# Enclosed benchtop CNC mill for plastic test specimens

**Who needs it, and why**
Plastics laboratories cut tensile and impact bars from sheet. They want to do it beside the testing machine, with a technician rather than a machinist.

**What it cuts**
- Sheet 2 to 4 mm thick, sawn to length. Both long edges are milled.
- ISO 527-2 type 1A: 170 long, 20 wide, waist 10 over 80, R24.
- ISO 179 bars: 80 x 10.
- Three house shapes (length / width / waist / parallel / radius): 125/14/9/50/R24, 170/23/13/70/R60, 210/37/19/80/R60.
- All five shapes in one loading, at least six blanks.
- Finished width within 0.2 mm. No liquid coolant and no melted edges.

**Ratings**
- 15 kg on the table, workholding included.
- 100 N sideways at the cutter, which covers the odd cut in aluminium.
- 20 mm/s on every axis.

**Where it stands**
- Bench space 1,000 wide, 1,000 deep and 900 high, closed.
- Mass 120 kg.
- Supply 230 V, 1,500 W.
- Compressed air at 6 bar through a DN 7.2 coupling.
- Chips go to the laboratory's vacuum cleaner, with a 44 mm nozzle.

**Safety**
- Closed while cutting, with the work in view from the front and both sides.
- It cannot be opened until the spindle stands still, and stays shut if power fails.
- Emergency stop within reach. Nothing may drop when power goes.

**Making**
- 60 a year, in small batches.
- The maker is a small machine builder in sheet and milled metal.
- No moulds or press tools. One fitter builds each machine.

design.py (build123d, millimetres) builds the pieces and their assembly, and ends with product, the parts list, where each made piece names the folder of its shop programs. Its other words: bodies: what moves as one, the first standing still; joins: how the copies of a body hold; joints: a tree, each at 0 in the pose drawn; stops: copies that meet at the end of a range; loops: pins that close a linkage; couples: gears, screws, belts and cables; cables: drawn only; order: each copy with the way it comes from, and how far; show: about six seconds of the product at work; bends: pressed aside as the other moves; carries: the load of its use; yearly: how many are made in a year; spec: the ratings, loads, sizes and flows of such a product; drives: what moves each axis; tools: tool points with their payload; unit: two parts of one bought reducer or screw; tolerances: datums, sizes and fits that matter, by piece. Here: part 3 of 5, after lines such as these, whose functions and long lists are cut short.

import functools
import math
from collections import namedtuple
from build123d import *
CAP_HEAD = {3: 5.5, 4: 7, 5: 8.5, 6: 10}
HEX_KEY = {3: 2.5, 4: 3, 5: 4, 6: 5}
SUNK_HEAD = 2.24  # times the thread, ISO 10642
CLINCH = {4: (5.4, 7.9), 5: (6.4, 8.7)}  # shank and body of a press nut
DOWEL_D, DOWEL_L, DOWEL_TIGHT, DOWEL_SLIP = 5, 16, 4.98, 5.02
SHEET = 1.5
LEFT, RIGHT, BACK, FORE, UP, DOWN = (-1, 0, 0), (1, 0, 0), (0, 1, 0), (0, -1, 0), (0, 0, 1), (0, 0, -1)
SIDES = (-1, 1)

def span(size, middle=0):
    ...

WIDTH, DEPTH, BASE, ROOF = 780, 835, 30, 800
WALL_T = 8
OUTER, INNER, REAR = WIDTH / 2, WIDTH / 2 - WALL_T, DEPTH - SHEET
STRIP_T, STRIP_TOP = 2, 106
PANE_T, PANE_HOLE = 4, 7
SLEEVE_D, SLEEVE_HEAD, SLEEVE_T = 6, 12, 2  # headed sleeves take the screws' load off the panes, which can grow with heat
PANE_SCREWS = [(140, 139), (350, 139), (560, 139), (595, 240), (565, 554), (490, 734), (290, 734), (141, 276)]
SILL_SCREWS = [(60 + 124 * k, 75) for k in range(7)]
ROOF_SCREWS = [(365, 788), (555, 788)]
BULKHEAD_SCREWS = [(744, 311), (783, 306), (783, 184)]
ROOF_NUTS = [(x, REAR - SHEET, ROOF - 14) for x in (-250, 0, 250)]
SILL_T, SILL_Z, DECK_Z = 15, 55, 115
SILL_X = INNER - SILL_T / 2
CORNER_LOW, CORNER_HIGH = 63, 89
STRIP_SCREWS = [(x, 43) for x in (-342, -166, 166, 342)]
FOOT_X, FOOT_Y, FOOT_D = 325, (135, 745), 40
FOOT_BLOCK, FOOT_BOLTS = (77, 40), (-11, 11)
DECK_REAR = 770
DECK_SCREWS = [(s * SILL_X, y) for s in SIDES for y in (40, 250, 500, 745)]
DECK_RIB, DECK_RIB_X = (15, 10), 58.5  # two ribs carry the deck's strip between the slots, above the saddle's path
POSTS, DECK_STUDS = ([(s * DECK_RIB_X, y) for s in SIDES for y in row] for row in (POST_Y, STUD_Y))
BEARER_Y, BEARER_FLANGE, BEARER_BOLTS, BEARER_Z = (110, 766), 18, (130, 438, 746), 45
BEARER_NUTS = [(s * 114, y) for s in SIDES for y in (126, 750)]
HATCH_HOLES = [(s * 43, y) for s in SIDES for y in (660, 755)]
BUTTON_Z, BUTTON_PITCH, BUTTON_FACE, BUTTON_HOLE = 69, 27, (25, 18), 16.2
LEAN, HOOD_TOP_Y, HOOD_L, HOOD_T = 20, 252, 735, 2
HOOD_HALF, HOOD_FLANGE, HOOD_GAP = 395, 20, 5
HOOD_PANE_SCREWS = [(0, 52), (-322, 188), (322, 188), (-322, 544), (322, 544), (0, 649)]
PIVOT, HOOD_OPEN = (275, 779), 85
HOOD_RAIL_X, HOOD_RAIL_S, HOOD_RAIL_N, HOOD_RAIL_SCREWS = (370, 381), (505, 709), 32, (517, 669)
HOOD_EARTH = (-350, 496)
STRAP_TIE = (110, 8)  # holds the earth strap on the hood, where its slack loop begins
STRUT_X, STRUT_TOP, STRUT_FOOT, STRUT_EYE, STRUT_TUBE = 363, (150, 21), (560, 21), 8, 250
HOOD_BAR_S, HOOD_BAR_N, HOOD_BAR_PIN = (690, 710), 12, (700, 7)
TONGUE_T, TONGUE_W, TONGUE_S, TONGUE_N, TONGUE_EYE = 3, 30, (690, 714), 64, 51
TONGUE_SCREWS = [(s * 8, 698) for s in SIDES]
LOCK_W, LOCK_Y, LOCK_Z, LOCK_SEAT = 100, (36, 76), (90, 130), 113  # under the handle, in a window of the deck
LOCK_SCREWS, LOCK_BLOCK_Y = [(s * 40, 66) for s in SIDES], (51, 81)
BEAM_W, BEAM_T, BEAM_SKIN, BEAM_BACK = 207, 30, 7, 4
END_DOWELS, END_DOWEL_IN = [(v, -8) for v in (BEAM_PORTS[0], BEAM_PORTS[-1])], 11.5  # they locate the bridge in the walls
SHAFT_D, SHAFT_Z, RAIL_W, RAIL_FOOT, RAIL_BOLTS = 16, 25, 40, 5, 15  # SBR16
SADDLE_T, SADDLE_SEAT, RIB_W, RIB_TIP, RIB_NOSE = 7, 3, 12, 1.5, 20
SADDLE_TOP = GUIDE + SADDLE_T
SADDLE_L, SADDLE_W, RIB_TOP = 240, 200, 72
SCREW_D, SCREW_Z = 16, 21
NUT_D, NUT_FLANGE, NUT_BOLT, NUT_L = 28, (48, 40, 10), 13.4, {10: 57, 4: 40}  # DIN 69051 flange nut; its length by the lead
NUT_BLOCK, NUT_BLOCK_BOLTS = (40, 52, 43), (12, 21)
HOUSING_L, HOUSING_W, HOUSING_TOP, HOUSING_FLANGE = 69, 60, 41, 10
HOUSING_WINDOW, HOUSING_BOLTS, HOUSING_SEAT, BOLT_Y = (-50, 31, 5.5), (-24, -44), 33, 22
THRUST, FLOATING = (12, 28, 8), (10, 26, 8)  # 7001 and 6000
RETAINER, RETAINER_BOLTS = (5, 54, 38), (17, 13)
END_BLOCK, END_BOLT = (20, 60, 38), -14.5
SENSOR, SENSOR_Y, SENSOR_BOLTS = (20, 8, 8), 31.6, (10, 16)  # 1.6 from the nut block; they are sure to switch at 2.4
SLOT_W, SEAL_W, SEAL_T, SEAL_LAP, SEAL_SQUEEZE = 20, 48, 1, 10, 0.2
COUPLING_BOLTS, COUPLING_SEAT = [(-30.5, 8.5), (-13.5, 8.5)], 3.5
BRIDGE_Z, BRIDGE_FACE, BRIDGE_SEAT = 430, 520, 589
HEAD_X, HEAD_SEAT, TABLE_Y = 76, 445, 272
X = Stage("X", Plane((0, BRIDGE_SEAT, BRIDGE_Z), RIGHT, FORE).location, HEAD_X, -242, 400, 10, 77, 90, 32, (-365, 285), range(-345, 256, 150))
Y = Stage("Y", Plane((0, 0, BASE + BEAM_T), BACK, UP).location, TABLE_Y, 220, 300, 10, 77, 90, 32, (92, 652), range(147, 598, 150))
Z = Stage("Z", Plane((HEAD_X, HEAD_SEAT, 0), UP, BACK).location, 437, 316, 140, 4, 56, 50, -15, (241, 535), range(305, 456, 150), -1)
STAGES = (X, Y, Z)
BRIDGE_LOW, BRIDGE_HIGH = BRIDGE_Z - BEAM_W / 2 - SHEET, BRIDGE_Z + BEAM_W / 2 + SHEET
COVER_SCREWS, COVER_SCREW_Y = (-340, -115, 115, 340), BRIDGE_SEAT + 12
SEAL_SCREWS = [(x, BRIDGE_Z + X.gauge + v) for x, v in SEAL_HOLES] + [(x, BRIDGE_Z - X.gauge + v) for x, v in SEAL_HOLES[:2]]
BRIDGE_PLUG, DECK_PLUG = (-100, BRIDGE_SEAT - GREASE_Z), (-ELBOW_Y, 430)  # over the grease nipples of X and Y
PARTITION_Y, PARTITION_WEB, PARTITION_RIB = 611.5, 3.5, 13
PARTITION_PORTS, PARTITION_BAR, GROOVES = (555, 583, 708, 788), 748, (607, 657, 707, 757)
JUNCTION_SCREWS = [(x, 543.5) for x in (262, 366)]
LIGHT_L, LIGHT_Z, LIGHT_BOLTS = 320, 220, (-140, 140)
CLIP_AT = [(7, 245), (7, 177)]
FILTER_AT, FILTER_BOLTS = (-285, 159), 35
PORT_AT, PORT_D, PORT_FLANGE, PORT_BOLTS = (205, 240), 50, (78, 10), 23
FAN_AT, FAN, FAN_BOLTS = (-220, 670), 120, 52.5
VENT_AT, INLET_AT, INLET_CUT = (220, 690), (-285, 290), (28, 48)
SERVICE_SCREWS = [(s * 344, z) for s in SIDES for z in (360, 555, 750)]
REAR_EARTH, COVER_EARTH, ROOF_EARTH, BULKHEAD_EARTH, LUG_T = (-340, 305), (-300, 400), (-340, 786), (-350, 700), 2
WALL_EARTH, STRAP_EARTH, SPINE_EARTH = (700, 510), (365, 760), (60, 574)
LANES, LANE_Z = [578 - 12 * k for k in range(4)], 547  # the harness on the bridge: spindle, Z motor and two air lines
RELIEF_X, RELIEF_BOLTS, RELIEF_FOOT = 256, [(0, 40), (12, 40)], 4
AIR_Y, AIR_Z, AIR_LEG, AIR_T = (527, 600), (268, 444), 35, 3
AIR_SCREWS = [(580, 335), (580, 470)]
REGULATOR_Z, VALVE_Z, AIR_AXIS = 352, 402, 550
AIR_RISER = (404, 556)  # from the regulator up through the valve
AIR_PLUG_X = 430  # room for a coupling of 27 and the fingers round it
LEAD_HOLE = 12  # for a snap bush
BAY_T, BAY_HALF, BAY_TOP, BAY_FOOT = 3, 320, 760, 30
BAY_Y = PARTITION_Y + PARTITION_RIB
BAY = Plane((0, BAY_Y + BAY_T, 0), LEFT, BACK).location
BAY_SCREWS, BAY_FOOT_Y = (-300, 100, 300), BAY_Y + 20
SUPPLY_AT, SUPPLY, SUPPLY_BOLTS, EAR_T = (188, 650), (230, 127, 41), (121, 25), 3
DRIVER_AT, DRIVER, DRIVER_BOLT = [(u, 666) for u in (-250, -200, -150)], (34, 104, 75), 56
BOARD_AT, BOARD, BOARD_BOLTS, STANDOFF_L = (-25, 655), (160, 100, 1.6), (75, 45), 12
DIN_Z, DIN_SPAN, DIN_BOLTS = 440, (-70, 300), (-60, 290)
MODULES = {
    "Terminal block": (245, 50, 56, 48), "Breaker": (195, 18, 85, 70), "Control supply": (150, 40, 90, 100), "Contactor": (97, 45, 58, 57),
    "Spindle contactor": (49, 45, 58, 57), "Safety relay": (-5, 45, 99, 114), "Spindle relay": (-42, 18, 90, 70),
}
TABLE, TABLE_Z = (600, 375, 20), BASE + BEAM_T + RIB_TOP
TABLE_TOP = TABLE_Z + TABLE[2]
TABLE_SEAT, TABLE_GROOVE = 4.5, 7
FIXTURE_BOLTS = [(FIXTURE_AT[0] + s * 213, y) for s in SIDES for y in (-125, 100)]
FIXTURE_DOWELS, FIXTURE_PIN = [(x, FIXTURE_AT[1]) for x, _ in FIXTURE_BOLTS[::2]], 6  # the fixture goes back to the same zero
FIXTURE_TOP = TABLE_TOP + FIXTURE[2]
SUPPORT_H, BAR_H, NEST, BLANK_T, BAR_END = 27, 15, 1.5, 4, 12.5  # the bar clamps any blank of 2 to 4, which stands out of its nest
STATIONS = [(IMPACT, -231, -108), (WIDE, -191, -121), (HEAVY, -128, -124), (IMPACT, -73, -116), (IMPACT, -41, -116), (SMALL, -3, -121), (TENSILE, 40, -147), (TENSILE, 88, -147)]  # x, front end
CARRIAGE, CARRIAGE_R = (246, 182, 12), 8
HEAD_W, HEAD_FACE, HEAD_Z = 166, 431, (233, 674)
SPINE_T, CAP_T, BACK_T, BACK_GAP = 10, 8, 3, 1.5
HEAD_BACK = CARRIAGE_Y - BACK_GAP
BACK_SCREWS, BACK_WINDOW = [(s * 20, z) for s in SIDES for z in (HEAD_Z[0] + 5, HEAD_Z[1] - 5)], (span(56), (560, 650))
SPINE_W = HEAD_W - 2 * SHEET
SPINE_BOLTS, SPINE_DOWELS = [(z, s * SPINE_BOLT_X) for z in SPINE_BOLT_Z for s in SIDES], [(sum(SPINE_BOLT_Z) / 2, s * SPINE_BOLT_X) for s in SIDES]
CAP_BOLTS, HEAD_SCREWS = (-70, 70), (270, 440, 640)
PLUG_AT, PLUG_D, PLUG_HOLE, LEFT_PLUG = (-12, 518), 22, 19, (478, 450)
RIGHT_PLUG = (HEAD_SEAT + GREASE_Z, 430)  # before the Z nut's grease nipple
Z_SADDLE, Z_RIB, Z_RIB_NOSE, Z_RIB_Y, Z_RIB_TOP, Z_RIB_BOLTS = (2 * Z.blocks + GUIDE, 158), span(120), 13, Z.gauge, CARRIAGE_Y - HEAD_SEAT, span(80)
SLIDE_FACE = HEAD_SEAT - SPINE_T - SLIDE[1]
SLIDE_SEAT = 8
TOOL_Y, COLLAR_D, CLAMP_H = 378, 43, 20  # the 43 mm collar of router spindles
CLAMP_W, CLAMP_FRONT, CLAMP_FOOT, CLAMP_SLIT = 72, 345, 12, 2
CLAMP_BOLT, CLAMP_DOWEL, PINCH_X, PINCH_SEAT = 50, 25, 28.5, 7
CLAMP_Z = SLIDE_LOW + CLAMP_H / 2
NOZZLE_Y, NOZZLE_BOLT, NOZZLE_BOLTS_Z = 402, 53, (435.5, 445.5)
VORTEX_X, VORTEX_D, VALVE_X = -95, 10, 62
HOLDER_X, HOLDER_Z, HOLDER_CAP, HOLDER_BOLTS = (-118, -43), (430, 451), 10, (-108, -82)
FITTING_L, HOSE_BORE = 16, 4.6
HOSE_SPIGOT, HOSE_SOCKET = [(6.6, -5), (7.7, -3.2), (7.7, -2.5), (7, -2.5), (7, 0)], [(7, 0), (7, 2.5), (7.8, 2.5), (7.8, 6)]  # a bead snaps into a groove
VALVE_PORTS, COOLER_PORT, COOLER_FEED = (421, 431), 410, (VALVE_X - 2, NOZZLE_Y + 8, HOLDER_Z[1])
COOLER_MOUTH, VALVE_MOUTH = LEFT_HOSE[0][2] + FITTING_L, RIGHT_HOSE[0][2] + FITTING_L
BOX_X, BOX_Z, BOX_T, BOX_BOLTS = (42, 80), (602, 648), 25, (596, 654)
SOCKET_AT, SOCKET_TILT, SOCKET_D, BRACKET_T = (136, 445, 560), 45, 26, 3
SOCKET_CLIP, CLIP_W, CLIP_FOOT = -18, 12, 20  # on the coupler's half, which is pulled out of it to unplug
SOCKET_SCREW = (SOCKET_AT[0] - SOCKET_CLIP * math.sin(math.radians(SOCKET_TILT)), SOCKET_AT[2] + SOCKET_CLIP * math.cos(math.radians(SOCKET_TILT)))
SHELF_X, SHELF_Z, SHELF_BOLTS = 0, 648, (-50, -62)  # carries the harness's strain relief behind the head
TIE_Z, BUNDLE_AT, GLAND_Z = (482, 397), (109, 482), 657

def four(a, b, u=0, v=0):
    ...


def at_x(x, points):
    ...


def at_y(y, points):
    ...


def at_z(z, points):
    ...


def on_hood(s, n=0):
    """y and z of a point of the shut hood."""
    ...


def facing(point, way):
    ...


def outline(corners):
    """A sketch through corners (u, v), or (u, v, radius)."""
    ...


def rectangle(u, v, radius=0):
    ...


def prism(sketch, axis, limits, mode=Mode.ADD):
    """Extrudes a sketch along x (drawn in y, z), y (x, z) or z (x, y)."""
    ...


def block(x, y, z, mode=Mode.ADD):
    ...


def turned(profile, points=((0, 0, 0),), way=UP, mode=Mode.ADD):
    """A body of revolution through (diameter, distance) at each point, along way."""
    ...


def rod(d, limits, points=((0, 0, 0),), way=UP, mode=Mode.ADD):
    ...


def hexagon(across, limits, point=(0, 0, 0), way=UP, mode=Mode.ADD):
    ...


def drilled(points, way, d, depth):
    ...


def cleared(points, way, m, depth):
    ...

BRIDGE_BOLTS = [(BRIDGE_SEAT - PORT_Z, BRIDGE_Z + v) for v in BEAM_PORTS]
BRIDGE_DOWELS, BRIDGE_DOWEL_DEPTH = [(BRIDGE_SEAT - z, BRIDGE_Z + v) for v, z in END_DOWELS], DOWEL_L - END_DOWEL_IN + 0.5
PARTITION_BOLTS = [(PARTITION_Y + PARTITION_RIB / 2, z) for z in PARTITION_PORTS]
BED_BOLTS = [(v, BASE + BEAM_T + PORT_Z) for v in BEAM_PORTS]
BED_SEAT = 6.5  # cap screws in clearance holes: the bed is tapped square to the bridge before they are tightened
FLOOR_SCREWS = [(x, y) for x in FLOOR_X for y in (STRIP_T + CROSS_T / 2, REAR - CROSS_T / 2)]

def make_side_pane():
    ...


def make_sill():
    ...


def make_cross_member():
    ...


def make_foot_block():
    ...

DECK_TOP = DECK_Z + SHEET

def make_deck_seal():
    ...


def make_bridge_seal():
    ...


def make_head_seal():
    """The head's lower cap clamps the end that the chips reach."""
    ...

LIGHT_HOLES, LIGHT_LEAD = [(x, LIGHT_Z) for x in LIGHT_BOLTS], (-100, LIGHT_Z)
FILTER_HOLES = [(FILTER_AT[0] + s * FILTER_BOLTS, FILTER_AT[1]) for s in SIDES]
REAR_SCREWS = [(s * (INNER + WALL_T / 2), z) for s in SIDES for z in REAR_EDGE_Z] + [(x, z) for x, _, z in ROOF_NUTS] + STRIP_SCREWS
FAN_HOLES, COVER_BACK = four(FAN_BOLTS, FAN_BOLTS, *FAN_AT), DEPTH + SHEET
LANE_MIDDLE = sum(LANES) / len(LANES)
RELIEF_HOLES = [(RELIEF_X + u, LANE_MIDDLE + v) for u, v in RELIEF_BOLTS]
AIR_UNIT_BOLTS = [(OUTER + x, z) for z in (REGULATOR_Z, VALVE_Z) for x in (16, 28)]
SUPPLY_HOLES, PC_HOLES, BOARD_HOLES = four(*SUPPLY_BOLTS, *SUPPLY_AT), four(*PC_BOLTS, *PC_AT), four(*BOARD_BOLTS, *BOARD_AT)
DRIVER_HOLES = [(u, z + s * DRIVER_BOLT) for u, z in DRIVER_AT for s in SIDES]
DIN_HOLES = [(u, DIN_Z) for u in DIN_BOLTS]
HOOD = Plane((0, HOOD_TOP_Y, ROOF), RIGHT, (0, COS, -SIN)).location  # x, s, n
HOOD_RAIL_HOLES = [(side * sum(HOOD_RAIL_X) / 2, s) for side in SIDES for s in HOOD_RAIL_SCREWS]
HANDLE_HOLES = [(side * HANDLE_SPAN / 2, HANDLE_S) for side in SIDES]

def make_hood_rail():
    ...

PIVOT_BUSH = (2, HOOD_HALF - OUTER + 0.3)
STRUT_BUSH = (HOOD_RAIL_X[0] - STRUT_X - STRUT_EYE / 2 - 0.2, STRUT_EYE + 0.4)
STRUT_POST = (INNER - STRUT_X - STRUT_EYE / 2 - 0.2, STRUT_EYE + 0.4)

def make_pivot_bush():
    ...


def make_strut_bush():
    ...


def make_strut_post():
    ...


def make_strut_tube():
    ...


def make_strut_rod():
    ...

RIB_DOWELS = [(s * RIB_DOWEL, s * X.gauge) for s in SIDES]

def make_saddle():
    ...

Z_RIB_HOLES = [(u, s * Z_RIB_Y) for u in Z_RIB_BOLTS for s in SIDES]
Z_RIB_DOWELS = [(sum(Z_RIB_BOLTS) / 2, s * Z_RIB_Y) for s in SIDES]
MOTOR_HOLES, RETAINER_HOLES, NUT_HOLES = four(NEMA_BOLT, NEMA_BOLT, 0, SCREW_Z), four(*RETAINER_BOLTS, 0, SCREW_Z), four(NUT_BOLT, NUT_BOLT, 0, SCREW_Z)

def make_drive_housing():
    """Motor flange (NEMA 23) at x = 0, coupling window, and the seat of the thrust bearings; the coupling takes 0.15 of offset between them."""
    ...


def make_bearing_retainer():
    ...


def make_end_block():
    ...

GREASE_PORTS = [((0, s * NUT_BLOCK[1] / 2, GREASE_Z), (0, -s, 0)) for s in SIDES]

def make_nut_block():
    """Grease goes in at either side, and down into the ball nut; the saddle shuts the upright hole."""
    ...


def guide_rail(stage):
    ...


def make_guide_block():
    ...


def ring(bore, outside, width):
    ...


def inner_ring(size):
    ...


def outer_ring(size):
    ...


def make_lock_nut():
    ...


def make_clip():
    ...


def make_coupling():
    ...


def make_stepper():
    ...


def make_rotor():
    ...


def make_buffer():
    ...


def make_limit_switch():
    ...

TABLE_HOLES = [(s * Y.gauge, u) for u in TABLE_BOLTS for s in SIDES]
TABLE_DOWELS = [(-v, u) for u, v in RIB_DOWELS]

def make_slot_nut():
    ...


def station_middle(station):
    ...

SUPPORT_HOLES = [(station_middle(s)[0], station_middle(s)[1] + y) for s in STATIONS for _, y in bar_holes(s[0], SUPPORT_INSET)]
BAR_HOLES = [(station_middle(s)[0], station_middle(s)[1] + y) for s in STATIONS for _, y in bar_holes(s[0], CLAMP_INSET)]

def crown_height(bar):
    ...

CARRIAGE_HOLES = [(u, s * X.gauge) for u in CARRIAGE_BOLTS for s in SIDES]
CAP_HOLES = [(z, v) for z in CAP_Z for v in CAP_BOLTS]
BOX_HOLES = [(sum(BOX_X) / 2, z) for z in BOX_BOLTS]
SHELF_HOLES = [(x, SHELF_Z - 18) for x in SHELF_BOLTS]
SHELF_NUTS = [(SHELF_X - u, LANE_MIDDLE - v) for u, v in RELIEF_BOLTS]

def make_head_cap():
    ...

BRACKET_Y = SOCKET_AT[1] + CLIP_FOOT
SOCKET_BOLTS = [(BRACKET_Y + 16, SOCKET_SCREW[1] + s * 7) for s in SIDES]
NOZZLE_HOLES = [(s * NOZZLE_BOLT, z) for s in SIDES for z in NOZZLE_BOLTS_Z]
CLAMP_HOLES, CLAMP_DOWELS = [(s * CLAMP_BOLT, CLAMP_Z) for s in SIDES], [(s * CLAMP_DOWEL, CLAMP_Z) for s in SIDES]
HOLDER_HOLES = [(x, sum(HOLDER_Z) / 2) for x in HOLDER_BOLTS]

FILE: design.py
def make_vortex_cooler():
    with BuildPart() as cooler:
        turned([(16, COOLER_MOUTH), (22, 391), (22, 420), (16, 423), (VORTEX_D, 423), (VORTEX_D, 514), (16, 514), (16, 549), (12, 550), (12, 554), (19, 556), (19, 596), (16, 598)])
        turned([(9, 6), (9, 12), (14, 12), (14, 22)], [(0, 0, 532)], RIGHT)
        rod(8, (9, 17), [(0, 0, COOLER_PORT)], RIGHT)
        turned([(10, 0), (10, 8), (6, 8), (6, 210)], [(0, 0, COOLER_MOUTH)], mode=Mode.SUBTRACT)
        drilled([(17, 0, COOLER_PORT)], LEFT, 3, 17)
    return cooler.part


def make_air_valve():
    with BuildPart() as valve:
        block((NOZZLE_BOLT - 6, VALVE_X + 10), (NOZZLE_Y - 9.5, SLIDE_FACE), (412, HOLDER_Z[1]))
        turned([(14, VALVE_MOUTH), (16, 396), (16, 412)], [(VALVE_X, NOZZLE_Y, 0)])
        turned([(7, HOLDER_Z[1]), (7, 495), (10, 495), (10, 515)], [(VALVE_X, NOZZLE_Y, 0)])
        turned([(10, 0), (10, 8), (5, 8), (5, 34)], [(VALVE_X, NOZZLE_Y, VALVE_MOUTH)], mode=Mode.SUBTRACT)
        drilled([(VALVE_X + 10, NOZZLE_Y, VALVE_PORTS[0])], LEFT, 4.5, 10)
        drilled([(VALVE_X + 10, COOLER_FEED[1], VALVE_PORTS[1])], LEFT, 5, 15)
        drilled([COOLER_FEED], DOWN, 3, HOLDER_Z[1] - VALVE_PORTS[1])
        cleared(at_y(SLIDE_FACE, NOZZLE_HOLES[2:]), FORE, 4, 30)
    return valve.part


def make_hose_fitting():
    with BuildPart() as fitting:
        hexagon(15, (-9, 0))
        turned([(12, -FITTING_L), (12, 0), (10, 0), (10, 6)])
        turned([*HOSE_SOCKET, (HOSE_BORE, 6), (HOSE_BORE, FITTING_L + 6)], [(0, 0, -FITTING_L)], mode=Mode.SUBTRACT)
    return fitting.part


def link_hose(path):
    top, points = path[0], [Vector(p) for p in path]
    points[0] += Vector(0, 0, -3)
    with BuildPart() as hose:
        turned([*HOSE_SPIGOT, (12, 0), (12, 4)], [top], DOWN)
        for a, b in zip(points, points[1:]):
            turned([(9, 0), (15, (b - a).length - 3), (13, (b - a).length)], [a], b - a)
        with Locations(*points[1:-1]):
            Sphere(7.9)
        with Locations(*points[:-1]):
            Sphere(HOSE_BORE / 2 + 0.3, mode=Mode.SUBTRACT)
        rod(HOSE_BORE, (-5, 3), [top], DOWN, Mode.SUBTRACT)
        for a, b in zip(points, points[1:]):
            drilled([a], b - a, HOSE_BORE, (b - a).length)
        turned(HOSE_SOCKET, [points[-1]], points[-2] - points[-1], Mode.SUBTRACT)
    return hose.part


def hose_way(path):
    return (Vector(path[-1]) - Vector(path[-2])).normalized()


def nozzle(root, length):
    with BuildPart() as part:
        turned([*HOSE_SPIGOT, (root, 0), (root, 0.4 * length), (6, length)])
        rod(3, (-5, length), mode=Mode.SUBTRACT)
    return part.part


def make_spindle_socket():
    """The spindle's plug in its coupler, along z."""
    with BuildPart() as socket:
        turned([(10, -58), (SOCKET_D, -28), (SOCKET_D, -8), (SOCKET_D - 4, -8), (SOCKET_D - 4, -6), (SOCKET_D, -6), (SOCKET_D, 26), (10, 56)])
    return socket.part


def make_socket_clip():
    """Its two arms spring over the coupler; the screw ends in its foot."""
    mouth = SOCKET_D / 2 - 0.7
    with BuildPart() as clip:
        rod(SOCKET_D + 4, span(CLIP_W))
        block(span(12), (0, CLIP_FOOT), span(CLIP_W))
        rod(SOCKET_D, span(CLIP_W), mode=Mode.SUBTRACT)
        prism(outline([(-mouth, 0), (mouth, 0), (mouth, -4.5), (mouth + 6, -20), (-mouth - 6, -20), (-mouth, -4.5)]), "z", span(CLIP_W), Mode.SUBTRACT)
        drilled([(0, CLIP_FOOT, 0)], FORE, 4, 5.6)
    return clip.part


def make_cable_tie():
    with BuildPart() as tie:
        prism(rectangle((BUNDLE_AT[0] - 14, BUNDLE_AT[0] + 14), span(26, BUNDLE_AT[1]), 10), "z", span(4.5))
        block((HEAD_W / 2, BUNDLE_AT[0] - 13), span(8, BUNDLE_AT[1]), span(4.5))
        block((HEAD_W / 2, HEAD_W / 2 + 3), span(19, BUNDLE_AT[1]), span(19))
        prism(rectangle((BUNDLE_AT[0] - 12.5, BUNDLE_AT[0] + 12.5), span(23, BUNDLE_AT[1]), 8.5), "z", span(4.5), Mode.SUBTRACT)
    return tie.part


def make_strain_relief():
    """Its rubber inserts grip four cables side by side."""
    with BuildPart() as relief:
        block(span(8), (-27, 34), (0, 20))
        block((-4, 18), (34, 46), (0, RELIEF_FOOT))
        drilled([(-4, y - LANE_MIDDLE, LANE_Z - BRIDGE_HIGH) for y in LANES], RIGHT, 10.2, 8)
        cleared(at_z(0, RELIEF_BOLTS), UP, 4, RELIEF_FOOT)
    return relief.part


def make_cable_gland():
    with BuildPart() as gland:
        turned([(11, -SHEET - 3), (LEAD_HOLE + 1.2, -SHEET), (LEAD_HOLE, -SHEET), (LEAD_HOLE, 0), (16, 0), (16, 5), (13, 5), (13, 18)], way=RIGHT)
        rod(6.2, (-SHEET - 3, 18), way=RIGHT, mode=Mode.SUBTRACT)
    return gland.part


def make_gland_sleeve():
    with BuildPart() as sleeve:
        turned([(13, 18), (13, 26), (9, 50)], way=RIGHT)
        rod(6.2, (18, 50), way=RIGHT, mode=Mode.SUBTRACT)
    return sleeve.part


def snap_bush(thick):
    with BuildPart() as part:
        turned([(LEAD_HOLE + 3, -1.5), (LEAD_HOLE + 3, 0), (LEAD_HOLE, 0), (LEAD_HOLE, thick), (LEAD_HOLE + 1, thick), (LEAD_HOLE - 1, thick + 2.5)])
        rod(LEAD_HOLE - 2.4, (-1.5, thick + 2.5), mode=Mode.SUBTRACT)
    return part.part


def make_distributor():
    with BuildPart() as box:
        prism(rectangle(BOX_X, BOX_Z, 3), "y", (HEAD_BACK, HEAD_BACK + BOX_T))
        prism(rectangle(span(14, sum(BOX_X) / 2), (BOX_BOLTS[0] - 6, BOX_BOLTS[1] + 6), 3), "y", (HEAD_BACK, HEAD_BACK + 3))
        cleared(at_y(HEAD_BACK, BOX_HOLES), BACK, 4, 3)
    return box.part


def make_air_union():
    with BuildPart() as union:
        prism(rectangle(span(26), span(14), 6), "z", (-24, 0))
        rod(10, (0, WALL_T))
        drilled([(0, 0, WALL_T)], DOWN, 6, WALL_T + 16)
        drilled([(s * 6, 0, -24) for s in SIDES], UP, 8, 10)
    return union.part


def make_tube_fitting():
    with BuildPart() as fitting:
        turned([(10, -14), (13, -12), (13, 12), (10, 14)])
        rod(6, (-14, 14), mode=Mode.SUBTRACT)
    return fitting.part


def make_hole_plug():
    tip = SHEET + 1.5
    with BuildPart() as plug:
        turned([(PLUG_D - 4, -1.5), (PLUG_D, -0.5), (PLUG_D, 0), (PLUG_HOLE, 0), (PLUG_HOLE, SHEET), (PLUG_HOLE + 1, SHEET), (PLUG_HOLE - 1, tip)])
        drilled([(0, 0, tip)], DOWN, PLUG_HOLE - 2, tip)
    return plug.part


def make_regulator():
    middle, inlet = (OUTER + 36, AIR_AXIS), [(AIR_PLUG_X, AIR_RISER[1], REGULATOR_Z)]
    with BuildPart() as regulator:
        prism(rectangle((OUTER + 6, OUTER + 58), (AIR_Y[0] + AIR_T, AIR_AXIS + 20), 3), "z", span(44, REGULATOR_Z))
        turned([(8, 292), (8, 300), (26, 302), (34, 310), (34, REGULATOR_Z - 22)], [(*middle, 0)])
        turned([(14, 22), (14, 30), (26, 30), (26, 42)], [(*middle, REGULATOR_Z - 8)], RIGHT)
        turned([(12, 12), (12, 22), (9, 22), (9, 36), (7.2, 38)], inlet, BACK)  # plug for a DN 7.2 quick coupling
        drilled(inlet, BACK, 4.5, 38)
        rod(4, (-4, AIR_PLUG_X - AIR_RISER[0]), inlet, LEFT, Mode.SUBTRACT)
        rod(5, (-4, 22), [(*AIR_RISER, REGULATOR_Z)], mode=Mode.SUBTRACT)
        drilled(at_y(AIR_Y[0] + AIR_T, AIR_UNIT_BOLTS[:2]), BACK, 4, 10)
    return regulator.part


def make_solenoid_valve():
    with BuildPart() as valve:
        prism(rectangle((OUTER + 6, OUTER + 52), (AIR_Y[0] + AIR_T, AIR_AXIS + 12), 2), "z", (VALVE_Z - 16, VALVE_Z + 38))
        rod(10, (REGULATOR_Z + 22, VALVE_Z), [(*AIR_RISER, 0)])
        rod(5, (REGULATOR_Z + 22, VALVE_Z + 38), [(*AIR_RISER, 0)], mode=Mode.SUBTRACT)
        drilled(at_y(AIR_Y[0] + AIR_T, AIR_UNIT_BOLTS[2:]), BACK, 4, 10)
    return valve.part


def make_valve_coil():
    with BuildPart() as coil:
        prism(rectangle(span(22, AIR_AXIS - 8), span(26, VALVE_Z + 1), 4), "x", (OUTER + 52, OUTER + 82))
        prism(rectangle(span(20, AIR_AXIS - 8), span(19, VALVE_Z - 2), 4), "x", (OUTER + 82, OUTER + 108))
    return coil.part


# ---------------------------------------------------------------- electrics, bought (panel parts: the panel's face at z = 0)
def make_push_button():
    with BuildPart() as button:
        prism(rectangle(span(BUTTON_FACE[0]), span(BUTTON_FACE[1]), 1), "z", (0, 6))
        turned([(14, -34), (14, -14), (16, -13), (16, 0)])
    return button.part


def make_button_lens():
    with BuildPart() as lens:
        prism(rectangle(span(BUTTON_FACE[0] - 3.5), span(BUTTON_FACE[1] - 2.5), 1), "z", (6, 8))
    return lens.part


def make_keys():
    """The mode key in its lock, and the spare one on a ring."""
    with BuildPart() as keys:
        rod(13, (6, 9))
        block(span(2), span(7), (9, 16))
        prism(rectangle(span(18), (14, 34), 7), "x", span(4))
        block(span(1.5), (-16, -6), (28, 30))
        prism(rectangle(span(16), (-38, -14), 7), "z", (27, 31))
    return keys.part


def panel_nut(d, outside):
    return ring(d, outside, 4)


def make_stop_collar():
    with BuildPart() as collar:
        turned([(22, -16), (22, 0), (60, 0), (60, 1.5), (36, 3), (32, 16)])
    return collar.part


def make_stop_knob():
    with BuildPart() as knob:
        turned([(24, 16), (24, 20), (38, 22), (38, 29), (33, 33), (20, 35)])
    return knob.part


def make_stop_contacts():
    with BuildPart() as contacts:
        prism(rectangle(span(32), span(38), 3), "z", (-46, -STRIP_T - 6))
        drilled([(0, 0, -STRIP_T)], DOWN, 22, 14)
    return contacts.part


def device(size, bolts):
    with BuildPart() as case:
        prism(rectangle(span(size[0]), span(size[1]), 2), "z", (0, size[2]))
        block(span(2 * bolts[0] + 12), span(2 * bolts[1] + 14), (0, EAR_T))
        cleared(at_z(0, four(*bolts)), UP, 4, EAR_T)
    return case.part


def make_stepper_driver():
    wide, high, deep = DRIVER
    with BuildPart() as driver:
        block(span(wide), span(high), (0, deep))
        block(span(wide), span(2 * DRIVER_BOLT + 9), (0, 3))
        for side in SIDES:
            block((-6, 6), (side * 8, side * 44), (deep, deep + 12))
        cleared([(0, s * DRIVER_BOLT, 0) for s in SIDES], UP, 4, 3)
    return driver.part


def make_din_rail():
    with BuildPart() as rail:
        half = [(12.5, 1), (12.5, 7.5), (17.5, 7.5), (17.5, 6.5), (13.5, 6.5), (13.5, 0)]  # EN 60715, 35 x 7.5
        prism(outline(half + [(-y, z) for y, z in half[::-1]]), "x", DIN_SPAN)
        cleared([(u, 0, 0) for u in DIN_BOLTS], UP, 4, 1)
    return rail.part


def din_module(name):
    _, wide, high, deep = MODULES[name]
    with BuildPart() as module:
        block(span(wide), span(high), (4, 0.6 * deep))
        block(span(wide), span(0.6 * high), (0.6 * deep, deep))
        block(span(wide), span(35), (6.5, 7.5), Mode.SUBTRACT)
        block(span(wide), span(33.8), (4, 6.5), Mode.SUBTRACT)
    return module.part


def make_work_light():
    with BuildPart() as light:
        prism(outline([(0, -7), (0, 7), (-14, 7, 4), (-14, -7, 4)]), "x", span(LIGHT_L))
        drilled([(x, 0, 0) for x in LIGHT_BOLTS], FORE, 4, 9)
        drilled([(LIGHT_LEAD[0], 0, 0)], FORE, LEAD_HOLE + 1.4, 3)
    return light.part


def make_mains_filter():
    with BuildPart() as case:
        block(span(52), (0, 30), span(64))
        block(span(2 * FILTER_BOLTS + 12), (0, 1), span(16))
        cleared([(s * FILTER_BOLTS, 0, 0) for s in SIDES], BACK, 4, 1)
    return case.part


def make_harness_clip():
    with BuildPart() as clip:
        prism(rectangle((-9, 47), (0, 24), 4), "z", span(12))
        prism(rectangle((8, 45), (3, 22), 2), "z", span(12), Mode.SUBTRACT)
        drilled([(0, 0, 0)], BACK, 4, 10)
    return clip.part


def make_fan():
    with BuildPart() as fan:
        prism(rectangle(span(FAN), span(FAN), 6), "z", (0, 25))
        drilled([(0, 0, 0)], UP, FAN - 4, 25)
        rod(42, (0, 25))
        for k in range(7):
            with Locations(Rotation(0, 0, k * 360 / 7) * Pos(38, 0, 13) * Rotation(35, 0, 0)):
                Box(36, 24, 1.5)
        block(span(FAN - 2), span(6), (0, 3))
        drilled(at_z(0, four(FAN_BOLTS, FAN_BOLTS)), UP, 4.4, 25)
    return fan.part


def make_fan_filter():
    with BuildPart() as guard:
        prism(rectangle(span(FAN + 4), span(FAN + 4), 6), "z", (0, 6))
        with GridLocations(0, 8, 1, 12):
            Box(92, 4.5, 12, mode=Mode.SUBTRACT)
        cleared(at_z(0, four(FAN_BOLTS, FAN_BOLTS)), UP, 4, 6)
    return guard.part


def make_mains_inlet():
    wide, high = INLET_CUT
    with BuildPart() as inlet:
        block(span(wide + 4), span(high + 6), (0, 2.5))
        prism(rectangle(span(wide - 0.2), span(high - 0.2), 1), "z", (-28, 0))
        for side in SIDES:
            prism(outline([(side * (wide / 2 - 1), -SHEET), (side * (wide / 2 + 0.6), -SHEET), (side * (wide / 2 - 1), -9)]), "y", span(10))
        block(span(24), (-22, -4), (-14, 2.5), Mode.SUBTRACT)  # IEC 60320 C14
        block(span(19), (9, 22), (2.5, 6))
    return inlet.part


PANEL_BUSH = [(22, -26), (22, 0), (28, 0), (27, 3)]


def data_socket(mouth):
    with BuildPart() as socket:
        turned(PANEL_BUSH)
        block(span(mouth[0]), span(mouth[1]), (-8, 3), Mode.SUBTRACT)
    return socket.part


def make_lock_release():
    """With the power off, a key on its square draws the lock's bolt through a Bowden cable."""
    with BuildPart() as release:
        turned(PANEL_BUSH)
        drilled([(0, 0, 3)], DOWN, 14, 10)
        block(span(7), span(7), (-7, 1))
    return release.part


def make_foot():
    with BuildPart() as foot:
        turned([(FOOT_D - 4, 0), (FOOT_D, 3), (FOOT_D, BASE - SHEET), (8, BASE - SHEET), (8, BASE + 18)])
    return foot.part


def make_deck_post():
    with BuildPart() as post:
        hexagon(7, (0, DECK_Z - BASE - BEAM_T))
        rod(4, (-6, 0))
        drilled([(0, 0, DECK_Z - BASE - BEAM_T)], DOWN, 4, 10)
    return post.part


def make_strap_tie():
    eye = [(0, 0, STRAP_TIE[1])]
    with BuildPart() as tie:
        block(span(12.5), span(12.5), (HOOD_T, HOOD_T + 4))
        rod(5, span(2.5), eye, BACK)
        rod(3, span(2.5), eye, BACK, Mode.SUBTRACT)
    return tie.part


def make_bumper():
    with BuildPart() as bumper:
        rod(8, (HOOD_T - HOOD_GAP, 0))
    return bumper.part


# ---------------------------------------------------------------- fasteners
def screw(standard, m, length):
    shank = [(0.8 * m, -length), (m, 0.1 * m - length)]
    heads = {
        "ISO4762": [(m, 0), (CAP_HEAD[m], 0), (CAP_HEAD[m], 0.9 * m), (0.9 * CAP_HEAD[m], m)],
        "ISO7380": [(m, 0), (1.9 * m, 0), (1.9 * m, 0.08 * m), (1.5 * m, 0.36 * m), (0.8 * m, 0.55 * m)],
        "ISO10642": [(m, (m - SUNK_HEAD * m) / 2), (SUNK_HEAD * m, 0)],
    }
    top = heads[standard][-1][1]
    with BuildPart() as part:
        turned(shank + heads[standard])
        hexagon(HEX_KEY[m] * (1 if standard == "ISO4762" else 0.8), (top - 0.4 * m, top), mode=Mode.SUBTRACT)
    return part.part


def nut(m, across, high):
    with BuildPart() as part:
        hexagon(across, (0, high))
        drilled([(0, 0, 0)], UP, m, high)
    return part.part


def press_nut(m):
    shank, body = CLINCH[m]
    with BuildPart() as part:
        turned([(shank, -0.9), (shank, 0), (body, 0), (body, 2)])
        drilled([(0, 0, 2)], DOWN, m, 3)
    return part.part


def set_screw(m, length):
    with BuildPart() as part:
        turned([(0.8 * m, -length), (m, 0.1 * m - length), (m, 0)])
        hexagon(m / 2, (-0.4 * m, 0), mode=Mode.SUBTRACT)
    return part.part


def press_stud(m, length):
    with BuildPart() as part:
        turned([(m, 0), (m, length - 0.12 * m), (0.78 * m, length)])
    return part.part


def make_dowel():
    with BuildPart() as dowel:
        turned([(DOWEL_D - 1, 0), (DOWEL_D, 0.5), (DOWEL_D, DOWEL_L - 0.5), (DOWEL_D - 1, DOWEL_L)])
    return dowel.part


def against(way):
    return tuple(-v for v in way)


def seats(points, way, frame=Location()):
    """Places of screws whose shanks point along way, or of nuts that stand against it."""
    return [frame * facing(p, against(way)) for p in points]

def on_stages(points, way, stages=STAGES):
    return [place for a in stages for place in seats(points(a), way, a.frame)]


def on_walls(x, points):
    return [place for side in SIDES for place in seats(at_x(side * x, points), (-side, 0, 0))]


def on_ends(front, rear, points):
    return seats(at_y(front, points), BACK) + seats(at_y(rear, points), FORE)


def shifted(points, u):
    return [(p[0] + u, p[1]) for p in points]


HEAD, TABLE_AT, SPINDLE_AT = Pos(HEAD_X, 0, 0), Pos(0, TABLE_Y, 0), Pos(HEAD_X, TOOL_Y, 0)
CARRIAGE_AT = X.frame * Pos(X.pose, 0, RIB_TOP)
SHOULDER_Z = FIXTURE_TOP + SUPPORT_H
BAR_Z = [SHOULDER_Z - crown_height(bar) for bar, _, _ in STATIONS[:-1]] + [SHOULDER_Z - NEST + BLANK_T]  # the last station holds a specimen
GREASE_SIDE = {"X": 0, "Y": 1, "Z": 1}  # the port that has the nipple; the other is plugged
# Earth studs, each on bare metal: rear panel, roof, bulkhead and service cover; both walls, the hood's strap and the head; the hood.
PANEL_STUDS = seats([(REAR_EARTH[0], REAR, REAR_EARTH[1]), (ROOF_EARTH[0], REAR - SHEET, ROOF_EARTH[1])], BACK) + seats(at_z(BRIDGE_LOW, [BULKHEAD_EARTH]), DOWN) + seats(at_y(DEPTH, [COVER_EARTH]), BACK)
PLATE_STUDS = [*[facing((s * INNER, *at), (-s, 0, 0)) for s, at in ((-1, WALL_EARTH), (1, WALL_EARTH), (-1, STRAP_EARTH))], *seats(at_y(HEAD_SEAT, [SPINE_EARTH]), FORE, HEAD)]
HOOD_STUD = HOOD * Pos(*HOOD_EARTH, HOOD_T)


def grease_port(stage, k):
    mouth, way = GREASE_PORTS[k]
    return seats([mouth], way, stage.frame * Pos(stage.pose + stage.nut, 0))[0]


# Screws of the axes and the head are set with medium thread locker. None is used at the panes, which it would craze.
FASTENERS = {
    "X rail screw": ("ISO4762 M5x12", on_stages(lambda a: at_z(RAIL_FOOT, a.rail_holes), DOWN, [X])),
    "Y rail screw": ("ISO4762 M5x12", on_stages(lambda a: at_z(RAIL_FOOT, a.rail_holes), DOWN, [Y])),
    "Z rail screw": ("ISO4762 M5x12", on_stages(lambda a: at_z(RAIL_FOOT, a.rail_holes), DOWN, [Z])),
    "Saddle screw": ("ISO7380 M5x12", on_stages(lambda a: at_z(SADDLE_TOP - SADDLE_SEAT, shifted(a.guide_holes + a.nut_holes, a.pose)), DOWN)),
    "Axis dowel": ("ISO2338 5x16", on_stages(lambda a: at_z(-DOWEL_L / 2, a.dowel_holes), DOWN)),
    "Grease plug": ("ISO4026 M6x6", [grease_port(a, 1 - GREASE_SIDE[a.name]) for a in STAGES]),
    "Ball nut screw": ("ISO4762 M5x20", on_stages(lambda a: at_x(a.pose + a.nut - NUT_BLOCK[0] / 2 - NUT_FLANGE[2], NUT_HOLES), RIGHT)),
    "Retainer screw": ("ISO4762 M4x12", on_stages(lambda a: at_x(a.motor - HOUSING_L - RETAINER[0], RETAINER_HOLES), RIGHT)),
    "Motor screw": ("ISO4762 M5x12", on_stages(lambda a: at_x(a.motor + 5, MOTOR_HOLES), LEFT)),
    "Coupling screw": ("ISO4762 M3x10", on_stages(lambda a: at_z(SCREW_Z + COUPLING_SEAT, shifted(COUPLING_BOLTS, a.motor)), DOWN)),
    "Housing screw": ("ISO4762 M5x40", on_stages(lambda a: at_z(HOUSING_SEAT, a.housing_holes), DOWN)),
    "End block screw": ("ISO4762 M5x45", on_stages(lambda a: at_z(END_BLOCK[2], a.end_holes), DOWN)),
    "Switch screw": ("ISO4762 M3x12", on_stages(lambda a: at_z(SENSOR[2], a.sensor_holes), DOWN)),
    "Bed screw": ("ISO4762 M6x20", on_ends(STRIP_T + BED_SEAT, REAR - BED_SEAT, BED_BOLTS)),
    "Corner screw": ("ISO10642 M5x25", on_ends(STRIP_T, REAR, [(s * SILL_X, CORNER_LOW) for s in SIDES])),
    "Panel corner screw": ("ISO7380 M5x25", on_ends(0, DEPTH, [(s * SILL_X, CORNER_HIGH) for s in SIDES])),
    "Foot block screw": ("ISO4762 M6x30", seats([(s * SILL_X, y + d, BASE + 7) for s in SIDES for y in FOOT_Y for d in FOOT_BOLTS], UP)),
    "Floor screw": ("ISO7380 M4x10", seats(at_z(BASE - SHEET, FLOOR_SCREWS), UP)),
    "Deck screw": ("ISO7380 M4x10", seats(at_z(DECK_TOP, DECK_SCREWS + BEARER_NUTS), DOWN)),
    "Post screw": ("ISO7380 M4x20", seats(at_z(DECK_TOP + DECK_RIB[1], POSTS), DOWN)),
    "Rib stud": ("STUD M4x15", seats(at_z(DECK_Z, DECK_STUDS), DOWN)),
    "Rib nut": ("ISO4032 M4", seats(at_z(DECK_TOP + DECK_RIB[1], DECK_STUDS), DOWN)),
    "Bearer nut": ("CLINCH M4", seats(at_z(DECK_Z - SHEET, BEARER_NUTS), UP)),
    "Bearer screw": ("ISO7380 M4x8", on_walls(BEAM_W / 2 + SHEET, [(y, BEARER_Z) for y in BEARER_BOLTS])),
    "Hatch screw": ("ISO7380 M4x6", seats(at_z(DECK_TOP + SHEET, HATCH_HOLES), DOWN)),
    "Hatch nut": ("CLINCH M4", seats(at_z(DECK_Z, HATCH_HOLES), UP)),
    "Lock screw": ("ISO4762 M5x60", seats(at_z(LOCK_SEAT, LOCK_SCREWS), DOWN)),
    "Sill screw": ("ISO10642 M6x20", on_walls(OUTER, SILL_SCREWS)),
    "Bridge screw": ("ISO10642 M6x25", on_walls(OUTER, BRIDGE_BOLTS)),
    "Bridge dowel": ("ISO2338 5x16", on_walls(INNER - END_DOWEL_IN, BRIDGE_DOWELS)),
    "Partition screw": ("ISO10642 M6x20", on_walls(OUTER, PARTITION_BOLTS)),
    "Bulkhead screw": ("ISO10642 M5x12", on_walls(OUTER, BULKHEAD_SCREWS)),
    "Bulkhead nut": ("CLINCH M5", [place * Rot(180, 0, 0) for place in on_walls(INNER - SHEET, BULKHEAD_SCREWS)]),
    "Roof screw": ("ISO10642 M5x12", on_walls(OUTER, ROOF_SCREWS)),
    "Roof nut": ("CLINCH M5", [place * Rot(180, 0, 0) for place in on_walls(INNER - SHEET, ROOF_SCREWS)]),
    "Roof rear nut": ("CLINCH M4", seats(ROOF_NUTS, BACK)),
    "Pane screw": ("ISO7380 M4x10", [place * Rot(180, 0, 0) for place in on_walls(INNER - PANE_T - SLEEVE_T, PANE_SCREWS)]),
    "Strip screw": ("ISO7380 M4x10", seats(at_y(0, STRIP_SCREWS), BACK)),
    "Rear screw": ("ISO7380 M4x10", seats(at_y(DEPTH, REAR_SCREWS), FORE)),
    "Service screw": ("ISO7380 M4x8", seats(at_y(COVER_BACK, SERVICE_SCREWS), FORE)),
    "Service nut": ("CLINCH M4", seats(at_y(REAR, SERVICE_SCREWS), BACK)),
    "Cover screw": ("ISO7380 M4x8", [place for z, way in ((BRIDGE_LOW, UP), (BRIDGE_HIGH, DOWN)) for place in seats([(x, COVER_SCREW_Y, z) for x in COVER_SCREWS], way)]),
    "Seal screw": ("ISO7380 M3x8", seats(at_y(BRIDGE_FACE, SEAL_SCREWS), BACK)),
    "Seal nut": ("ISO10511 M3", seats(at_y(BRIDGE_FACE + SHEET + SEAL_T, SEAL_SCREWS), FORE)),
    "Junction screw": ("ISO7380 M4x8", seats(at_y(PARTITION_Y + PARTITION_WEB, JUNCTION_SCREWS), FORE)),
    "Junction nut": ("CLINCH M4", seats(at_y(PARTITION_Y - SHEET, JUNCTION_SCREWS), BACK)),
    "Light screw": ("ISO7380 M4x8", seats(at_y(DECK_REAR + SHEET, LIGHT_HOLES), FORE)),
    "Clip screw": ("ISO7380 M4x10", seats(at_y(DECK_REAR, CLIP_AT), BACK)),
    "Filter screw": ("ISO7380 M4x8", seats(at_y(DECK_REAR, FILTER_HOLES), BACK)),
    "Filter nut": ("ISO4032 M4", seats(at_y(DECK_REAR + SHEET + 1, FILTER_HOLES), FORE)),
    "Port screw": ("ISO7380 M4x10", seats(at_y(REAR, four(PORT_BOLTS, PORT_BOLTS, *PORT_AT)), BACK)),
    "Fan screw": ("ISO7380 M4x40", seats(at_y(COVER_BACK + 6, FAN_HOLES), FORE)),
    "Fan nut": ("ISO10511 M4", seats(at_y(DEPTH - 25, FAN_HOLES), BACK)),
    "Panel earth screw": ("ISO7380 M4x8", [place * Pos(0, 0, -SHEET) * Rot(180, 0, 0) for place in PANEL_STUDS]),
    "Panel earth nut": ("ISO4032 M4", [place * Pos(0, 0, LUG_T) for place in PANEL_STUDS]),
    "Plate earth screw": ("ISO7380 M4x6", [place * Pos(0, 0, LUG_T) for place in PLATE_STUDS]),
    "Relief screw": ("ISO7380 M4x12", seats(at_z(BRIDGE_HIGH + RELIEF_FOOT, RELIEF_HOLES), DOWN)),
    "Air bracket screw": ("ISO7380 M5x10", seats(at_x(OUTER + AIR_T, AIR_SCREWS), LEFT)),
    "Air unit screw": ("ISO7380 M4x10", seats(at_y(AIR_Y[0], AIR_UNIT_BOLTS), BACK)),
    "Plate screw": ("ISO7380 M5x10", seats([(x, BAY_Y + BAY_T, PARTITION_BAR) for x in BAY_SCREWS], FORE)),
    "Plate foot screw": ("ISO7380 M5x8", seats([(x, BAY_FOOT_Y, BRIDGE_LOW + BAY_T) for x in BAY_SCREWS], DOWN)),
    "Plate foot nut": ("CLINCH M5", seats([(x, BAY_FOOT_Y, BRIDGE_LOW - SHEET) for x in BAY_SCREWS], UP)),
    "Device screw": ("ISO7380 M4x8", seats(at_z(EAR_T, SUPPLY_HOLES + PC_HOLES), DOWN, BAY)),
    "Device nut": ("CLINCH M4", seats(at_z(-BAY_T, SUPPLY_HOLES + PC_HOLES), UP, BAY)),
    "Driver screw": ("ISO7380 M4x8", seats(at_z(3, DRIVER_HOLES) + at_z(1, DIN_HOLES), DOWN, BAY)),
    "Driver nut": ("CLINCH M4", seats(at_z(-BAY_T, DRIVER_HOLES + DIN_HOLES), UP, BAY)),
    "Standoff": (f"STANDOFF M3x{STANDOFF_L}", seats(at_z(-BAY_T, BOARD_HOLES), DOWN, BAY)),
    "Board screw": ("ISO4762 M3x6", seats(at_z(STANDOFF_L - BAY_T + BOARD[2], BOARD_HOLES), DOWN, BAY)),
    "Hood screw": ("ISO7380 M4x16", seats(at_z(0, HOOD_PANE_SCREWS), UP, HOOD)),
    "Hood earth screw": ("ISO7380 M4x12", seats(at_z(0, [HOOD_EARTH]), UP, HOOD)),
    "Hood nut": ("ISO10511 M4", seats(at_z(HOOD_T + PANE_T + SLEEVE_T, HOOD_PANE_SCREWS) + at_z(HOOD_T + LUG_T, [HOOD_EARTH]), DOWN, HOOD)),
    "Hood rail screw": ("ISO7380 M4x10", seats(at_z(0, HOOD_RAIL_HOLES), UP, HOOD)),
    "Handle screw": ("ISO7380 M5x20", seats(at_z(HOOD_BAR_N, HANDLE_HOLES), DOWN, HOOD)),
    "Hood dowel": ("ISO2338 5x16", [HOOD * place for place in on_walls(HOOD_RAIL_X[0] - DOWEL_L / 2, [HOOD_BAR_PIN])]),
    "Tongue screw": ("ISO7380 M4x10", seats(at_z(HOOD_BAR_N + TONGUE_T, TONGUE_SCREWS), DOWN, HOOD)),
    "Pivot screw": ("ISO7380 M5x14", on_walls(OUTER + sum(PIVOT_BUSH), [PIVOT])),
    "Strut post screw": ("ISO7380 M5x30", [place * Rot(180, 0, 0) for place in on_walls(INNER - sum(STRUT_POST), [on_hood(*STRUT_TOP)])]),
    "Strut bush screw": ("ISO7380 M5x20", [place * Rot(180, 0, 0) for place in on_walls(HOOD_RAIL_X[0] - sum(STRUT_BUSH), [on_hood(*STRUT_FOOT)])]),
    "Table screw": ("ISO4762 M6x16", seats(at_z(TABLE_Z + TABLE_SEAT, TABLE_HOLES), DOWN, TABLE_AT)),
    "Table dowel": ("ISO2338 5x16", seats(at_z(TABLE_Z - DOWEL_L / 2, TABLE_DOWELS), DOWN, TABLE_AT)),
    "Fixture screw": ("ISO4762 M6x20", seats(at_z(FIXTURE_TOP, FIXTURE_BOLTS), DOWN, TABLE_AT)),
    "Fixture dowel": ("ISO2338 5x16", seats(at_z(TABLE_TOP - FIXTURE_PIN, FIXTURE_DOWELS), DOWN, TABLE_AT)),
    "Support screw": ("ISO10642 M4x20", seats(at_z(TABLE_TOP, SUPPORT_HOLES), UP, TABLE_AT)),
    "Clamp bar screw": ("ISO4762 M4x25", seats([(*p, BAR_Z[k // 2] + BAR_H) for k, p in enumerate(BAR_HOLES)], DOWN, TABLE_AT)),
    "Carriage screw": ("ISO4762 M6x16", seats(at_z(CARRIAGE[2] - 6.5, CARRIAGE_HOLES), DOWN, CARRIAGE_AT)),
    "Carriage dowel": ("ISO2338 5x16", seats(at_z(-DOWEL_L / 2, RIB_DOWELS), DOWN, CARRIAGE_AT)),
    "Spine screw": ("ISO4762 M6x16", seats(at_z(-SPINE_T - SLIDE_SEAT, SPINE_BOLTS), UP, Z.frame)),
    "Spine dowel": ("ISO2338 5x16", seats(at_z(-SPINE_T - DOWEL_L / 2, SPINE_DOWELS), DOWN, Z.frame)),
    "Head cap screw": ("ISO7380 M4x20", seats(at_z(-SPINE_T, CAP_HOLES), UP, Z.frame)),
    "Head back screw": ("ISO10642 M3x10", seats(at_y(HEAD_BACK, BACK_SCREWS), FORE, HEAD)),
    "Head back nut": ("CLINCH M4", seats(at_y(HEAD_BACK - BACK_T, BOX_HOLES + SHELF_HOLES), BACK, HEAD)),
    "Distributor screw": ("ISO7380 M4x12", seats(at_y(HEAD_BACK + 3, BOX_HOLES), FORE, HEAD)),
    "Head cover screw": ("ISO7380 M4x8", [HEAD * place for place in on_walls(HEAD_W / 2, [(HEAD_SEAT - SPINE_T / 2, z) for z in HEAD_SCREWS])]),
    "Socket bracket screw": ("ISO7380 M4x8", seats(at_x(HEAD_W / 2 + BRACKET_T, SOCKET_BOLTS), LEFT, HEAD)),
    "Socket bracket nut": ("CLINCH M4", seats(at_x(SPINE_W / 2, SOCKET_BOLTS), RIGHT, HEAD)),
    "Socket screw": ("ISO7380 M4x8", seats(at_y(BRACKET_Y + BRACKET_T, [SOCKET_SCREW]), FORE, HEAD)),
    "Shelf screw": ("ISO7380 M4x10", seats(at_y(HEAD_BACK + BRACKET_T, SHELF_HOLES), FORE, HEAD)),
    "Shelf nut": ("CLINCH M4", seats(at_z(SHELF_Z - BRACKET_T, SHELF_NUTS), UP, HEAD)),
    "Head relief screw": ("ISO7380 M4x10", seats(at_z(SHELF_Z + RELIEF_FOOT, SHELF_NUTS), DOWN, HEAD)),
    "Slide screw": ("ISO10642 M6x25", seats(at_z(Z_RIB_TOP + CARRIAGE[2], shifted(Z_RIB_HOLES, Z.pose)), DOWN, Z.frame)),
    "Slide dowel": ("ISO2338 5x16", seats(at_z(Z_RIB_TOP - DOWEL_L / 2, shifted(Z_RIB_DOWELS, Z.pose)), DOWN, Z.frame)),
    "Clamp screw": ("ISO4762 M6x25", seats(at_y(SLIDE_FACE - CLAMP_FOOT, CLAMP_HOLES), BACK, HEAD)),
    "Clamp dowel": ("ISO2338 5x16", seats(at_y(SLIDE_FACE + DOWEL_L / 2, CLAMP_DOWELS), BACK, HEAD)),
    "Pinch screw": ("ISO4762 M6x40", seats([(PINCH_X, CLAMP_FRONT + PINCH_SEAT, CLAMP_Z)], BACK, HEAD)),
    "Holder screw": ("ISO4762 M4x20", seats(at_y(NOZZLE_Y + 0.5, NOZZLE_HOLES[:2]), BACK, HEAD)),
    "Cooler screw": ("ISO4762 M4x20", seats(at_y(NOZZLE_Y - HOLDER_CAP, HOLDER_HOLES), BACK, HEAD)),
    "Valve screw": ("ISO4762 M4x30", seats(at_y(NOZZLE_Y - 9.5, NOZZLE_HOLES[2:]), BACK, HEAD)),
}
NUTS = {"ISO10511 M3": (3, 5.5, 4), "ISO4032 M4": (4, 7, 3.2), "ISO10511 M4": (4, 7, 5)}
HEADLESS = {"CLINCH": press_nut, "STUD": press_stud, "ISO4026": set_screw}


@functools.cache
def standard_part(name):
    kind, size = name.split()
    numbers = [int(n) for n in size.lstrip("M").split("x")]
    if name in NUTS:
        return nut(*NUTS[name])
    if kind in HEADLESS:
        return HEADLESS[kind](*numbers)
    if kind == "STANDOFF":
        return ring(3, 4.2, STANDOFF_L)
    return make_dowel() if kind == "ISO2338" else screw(kind, *numbers)


def fastened(role):
    name, places = FASTENERS[role]
    return [place * standard_part(name) for place in places]


def along(stage, u, v=0, way=RIGHT):
    """A place on a stage, at the height of its screw."""
    return stage.frame * facing((u, v, SCREW_Z), way)


def heading(points, k):
    return (Vector(points[min(k + 1, len(points) - 1)]) - Vector(points[max(k - 1, 0)])).normalized()


def panel(x, z):
    return Plane((x, 0, z), RIGHT, FORE).location


def rear(x, z):
    return Plane((x, DEPTH, z), LEFT, BACK).location


def stations(bar, heights):
    return [TABLE_AT * Pos(*station_middle(station), z) for station, z in zip(STATIONS, heights) if station[0] is bar]


SUPPORT_Z = [FIXTURE_TOP] * len(STATIONS)
STRUTS = [Pos(side * STRUT_X, 0, 0) * HOOD * Pos(0, *STRUT_TOP) for side in SIDES]
SOCKET = HEAD * Pos(*SOCKET_AT) * Rot(0, -SOCKET_TILT, 0)
PLUGS = [  # in the head's front, left and right, under the bridge, and in the deck
    HEAD * facing((PLUG_AT[0], HEAD_FACE, PLUG_AT[1]), BACK), HEAD * facing((-HEAD_W / 2, *LEFT_PLUG), RIGHT), HEAD * facing((HEAD_W / 2, *RIGHT_PLUG), LEFT),
    facing((*BRIDGE_PLUG, BRIDGE_LOW), UP), facing((*DECK_PLUG, DECK_TOP), DOWN),
]
SLEEVES = [place * Rot(180, 0, 0) for place in on_walls(INNER, PANE_SCREWS)] + seats(at_z(HOOD_T, HOOD_PANE_SCREWS), DOWN, HOOD)

if __name__ == "__main__":
    pane, sill, member, foot_block, foot, post = make_side_pane(), make_sill(), make_cross_member(), make_foot_block(), make_foot(), make_deck_post()
    x_rail, y_rail, z_rail, guide, saddle = guide_rail(X), guide_rail(Y), guide_rail(Z), make_guide_block(), make_saddle()
    housing, retainer, end_block, nut_block = make_drive_housing(), make_bearing_retainer(), make_end_block(), make_nut_block()
    stepper, rotor, coupling, lock_nut, clip, buffer, switch = make_stepper(), make_rotor(), make_coupling(), make_lock_nut(), make_clip(), make_buffer(), make_limit_switch()
    thrust_in, thrust_out, float_in, float_out = inner_ring(THRUST), outer_ring(THRUST), inner_ring(FLOATING), outer_ring(FLOATING)
    deck_seal, bridge_seal, head_seal, head_cap, fitting, tie = make_deck_seal(), make_bridge_seal(), make_head_seal(), make_head_cap(), make_hose_fitting(), make_cable_tie()
    hood_rail, pivot_bush, strut_bush, strut_post, tube, piston, bumper = make_hood_rail(), make_pivot_bush(), make_strut_bush(), make_strut_post(), make_strut_tube(), make_strut_rod(), make_bumper()
    button, lens, button_nut, driver, slot_nut, harness_clip = make_push_button(), make_button_lens(), panel_nut(16, 20), make_stepper_driver(), make_slot_nut(), make_harness_clip()
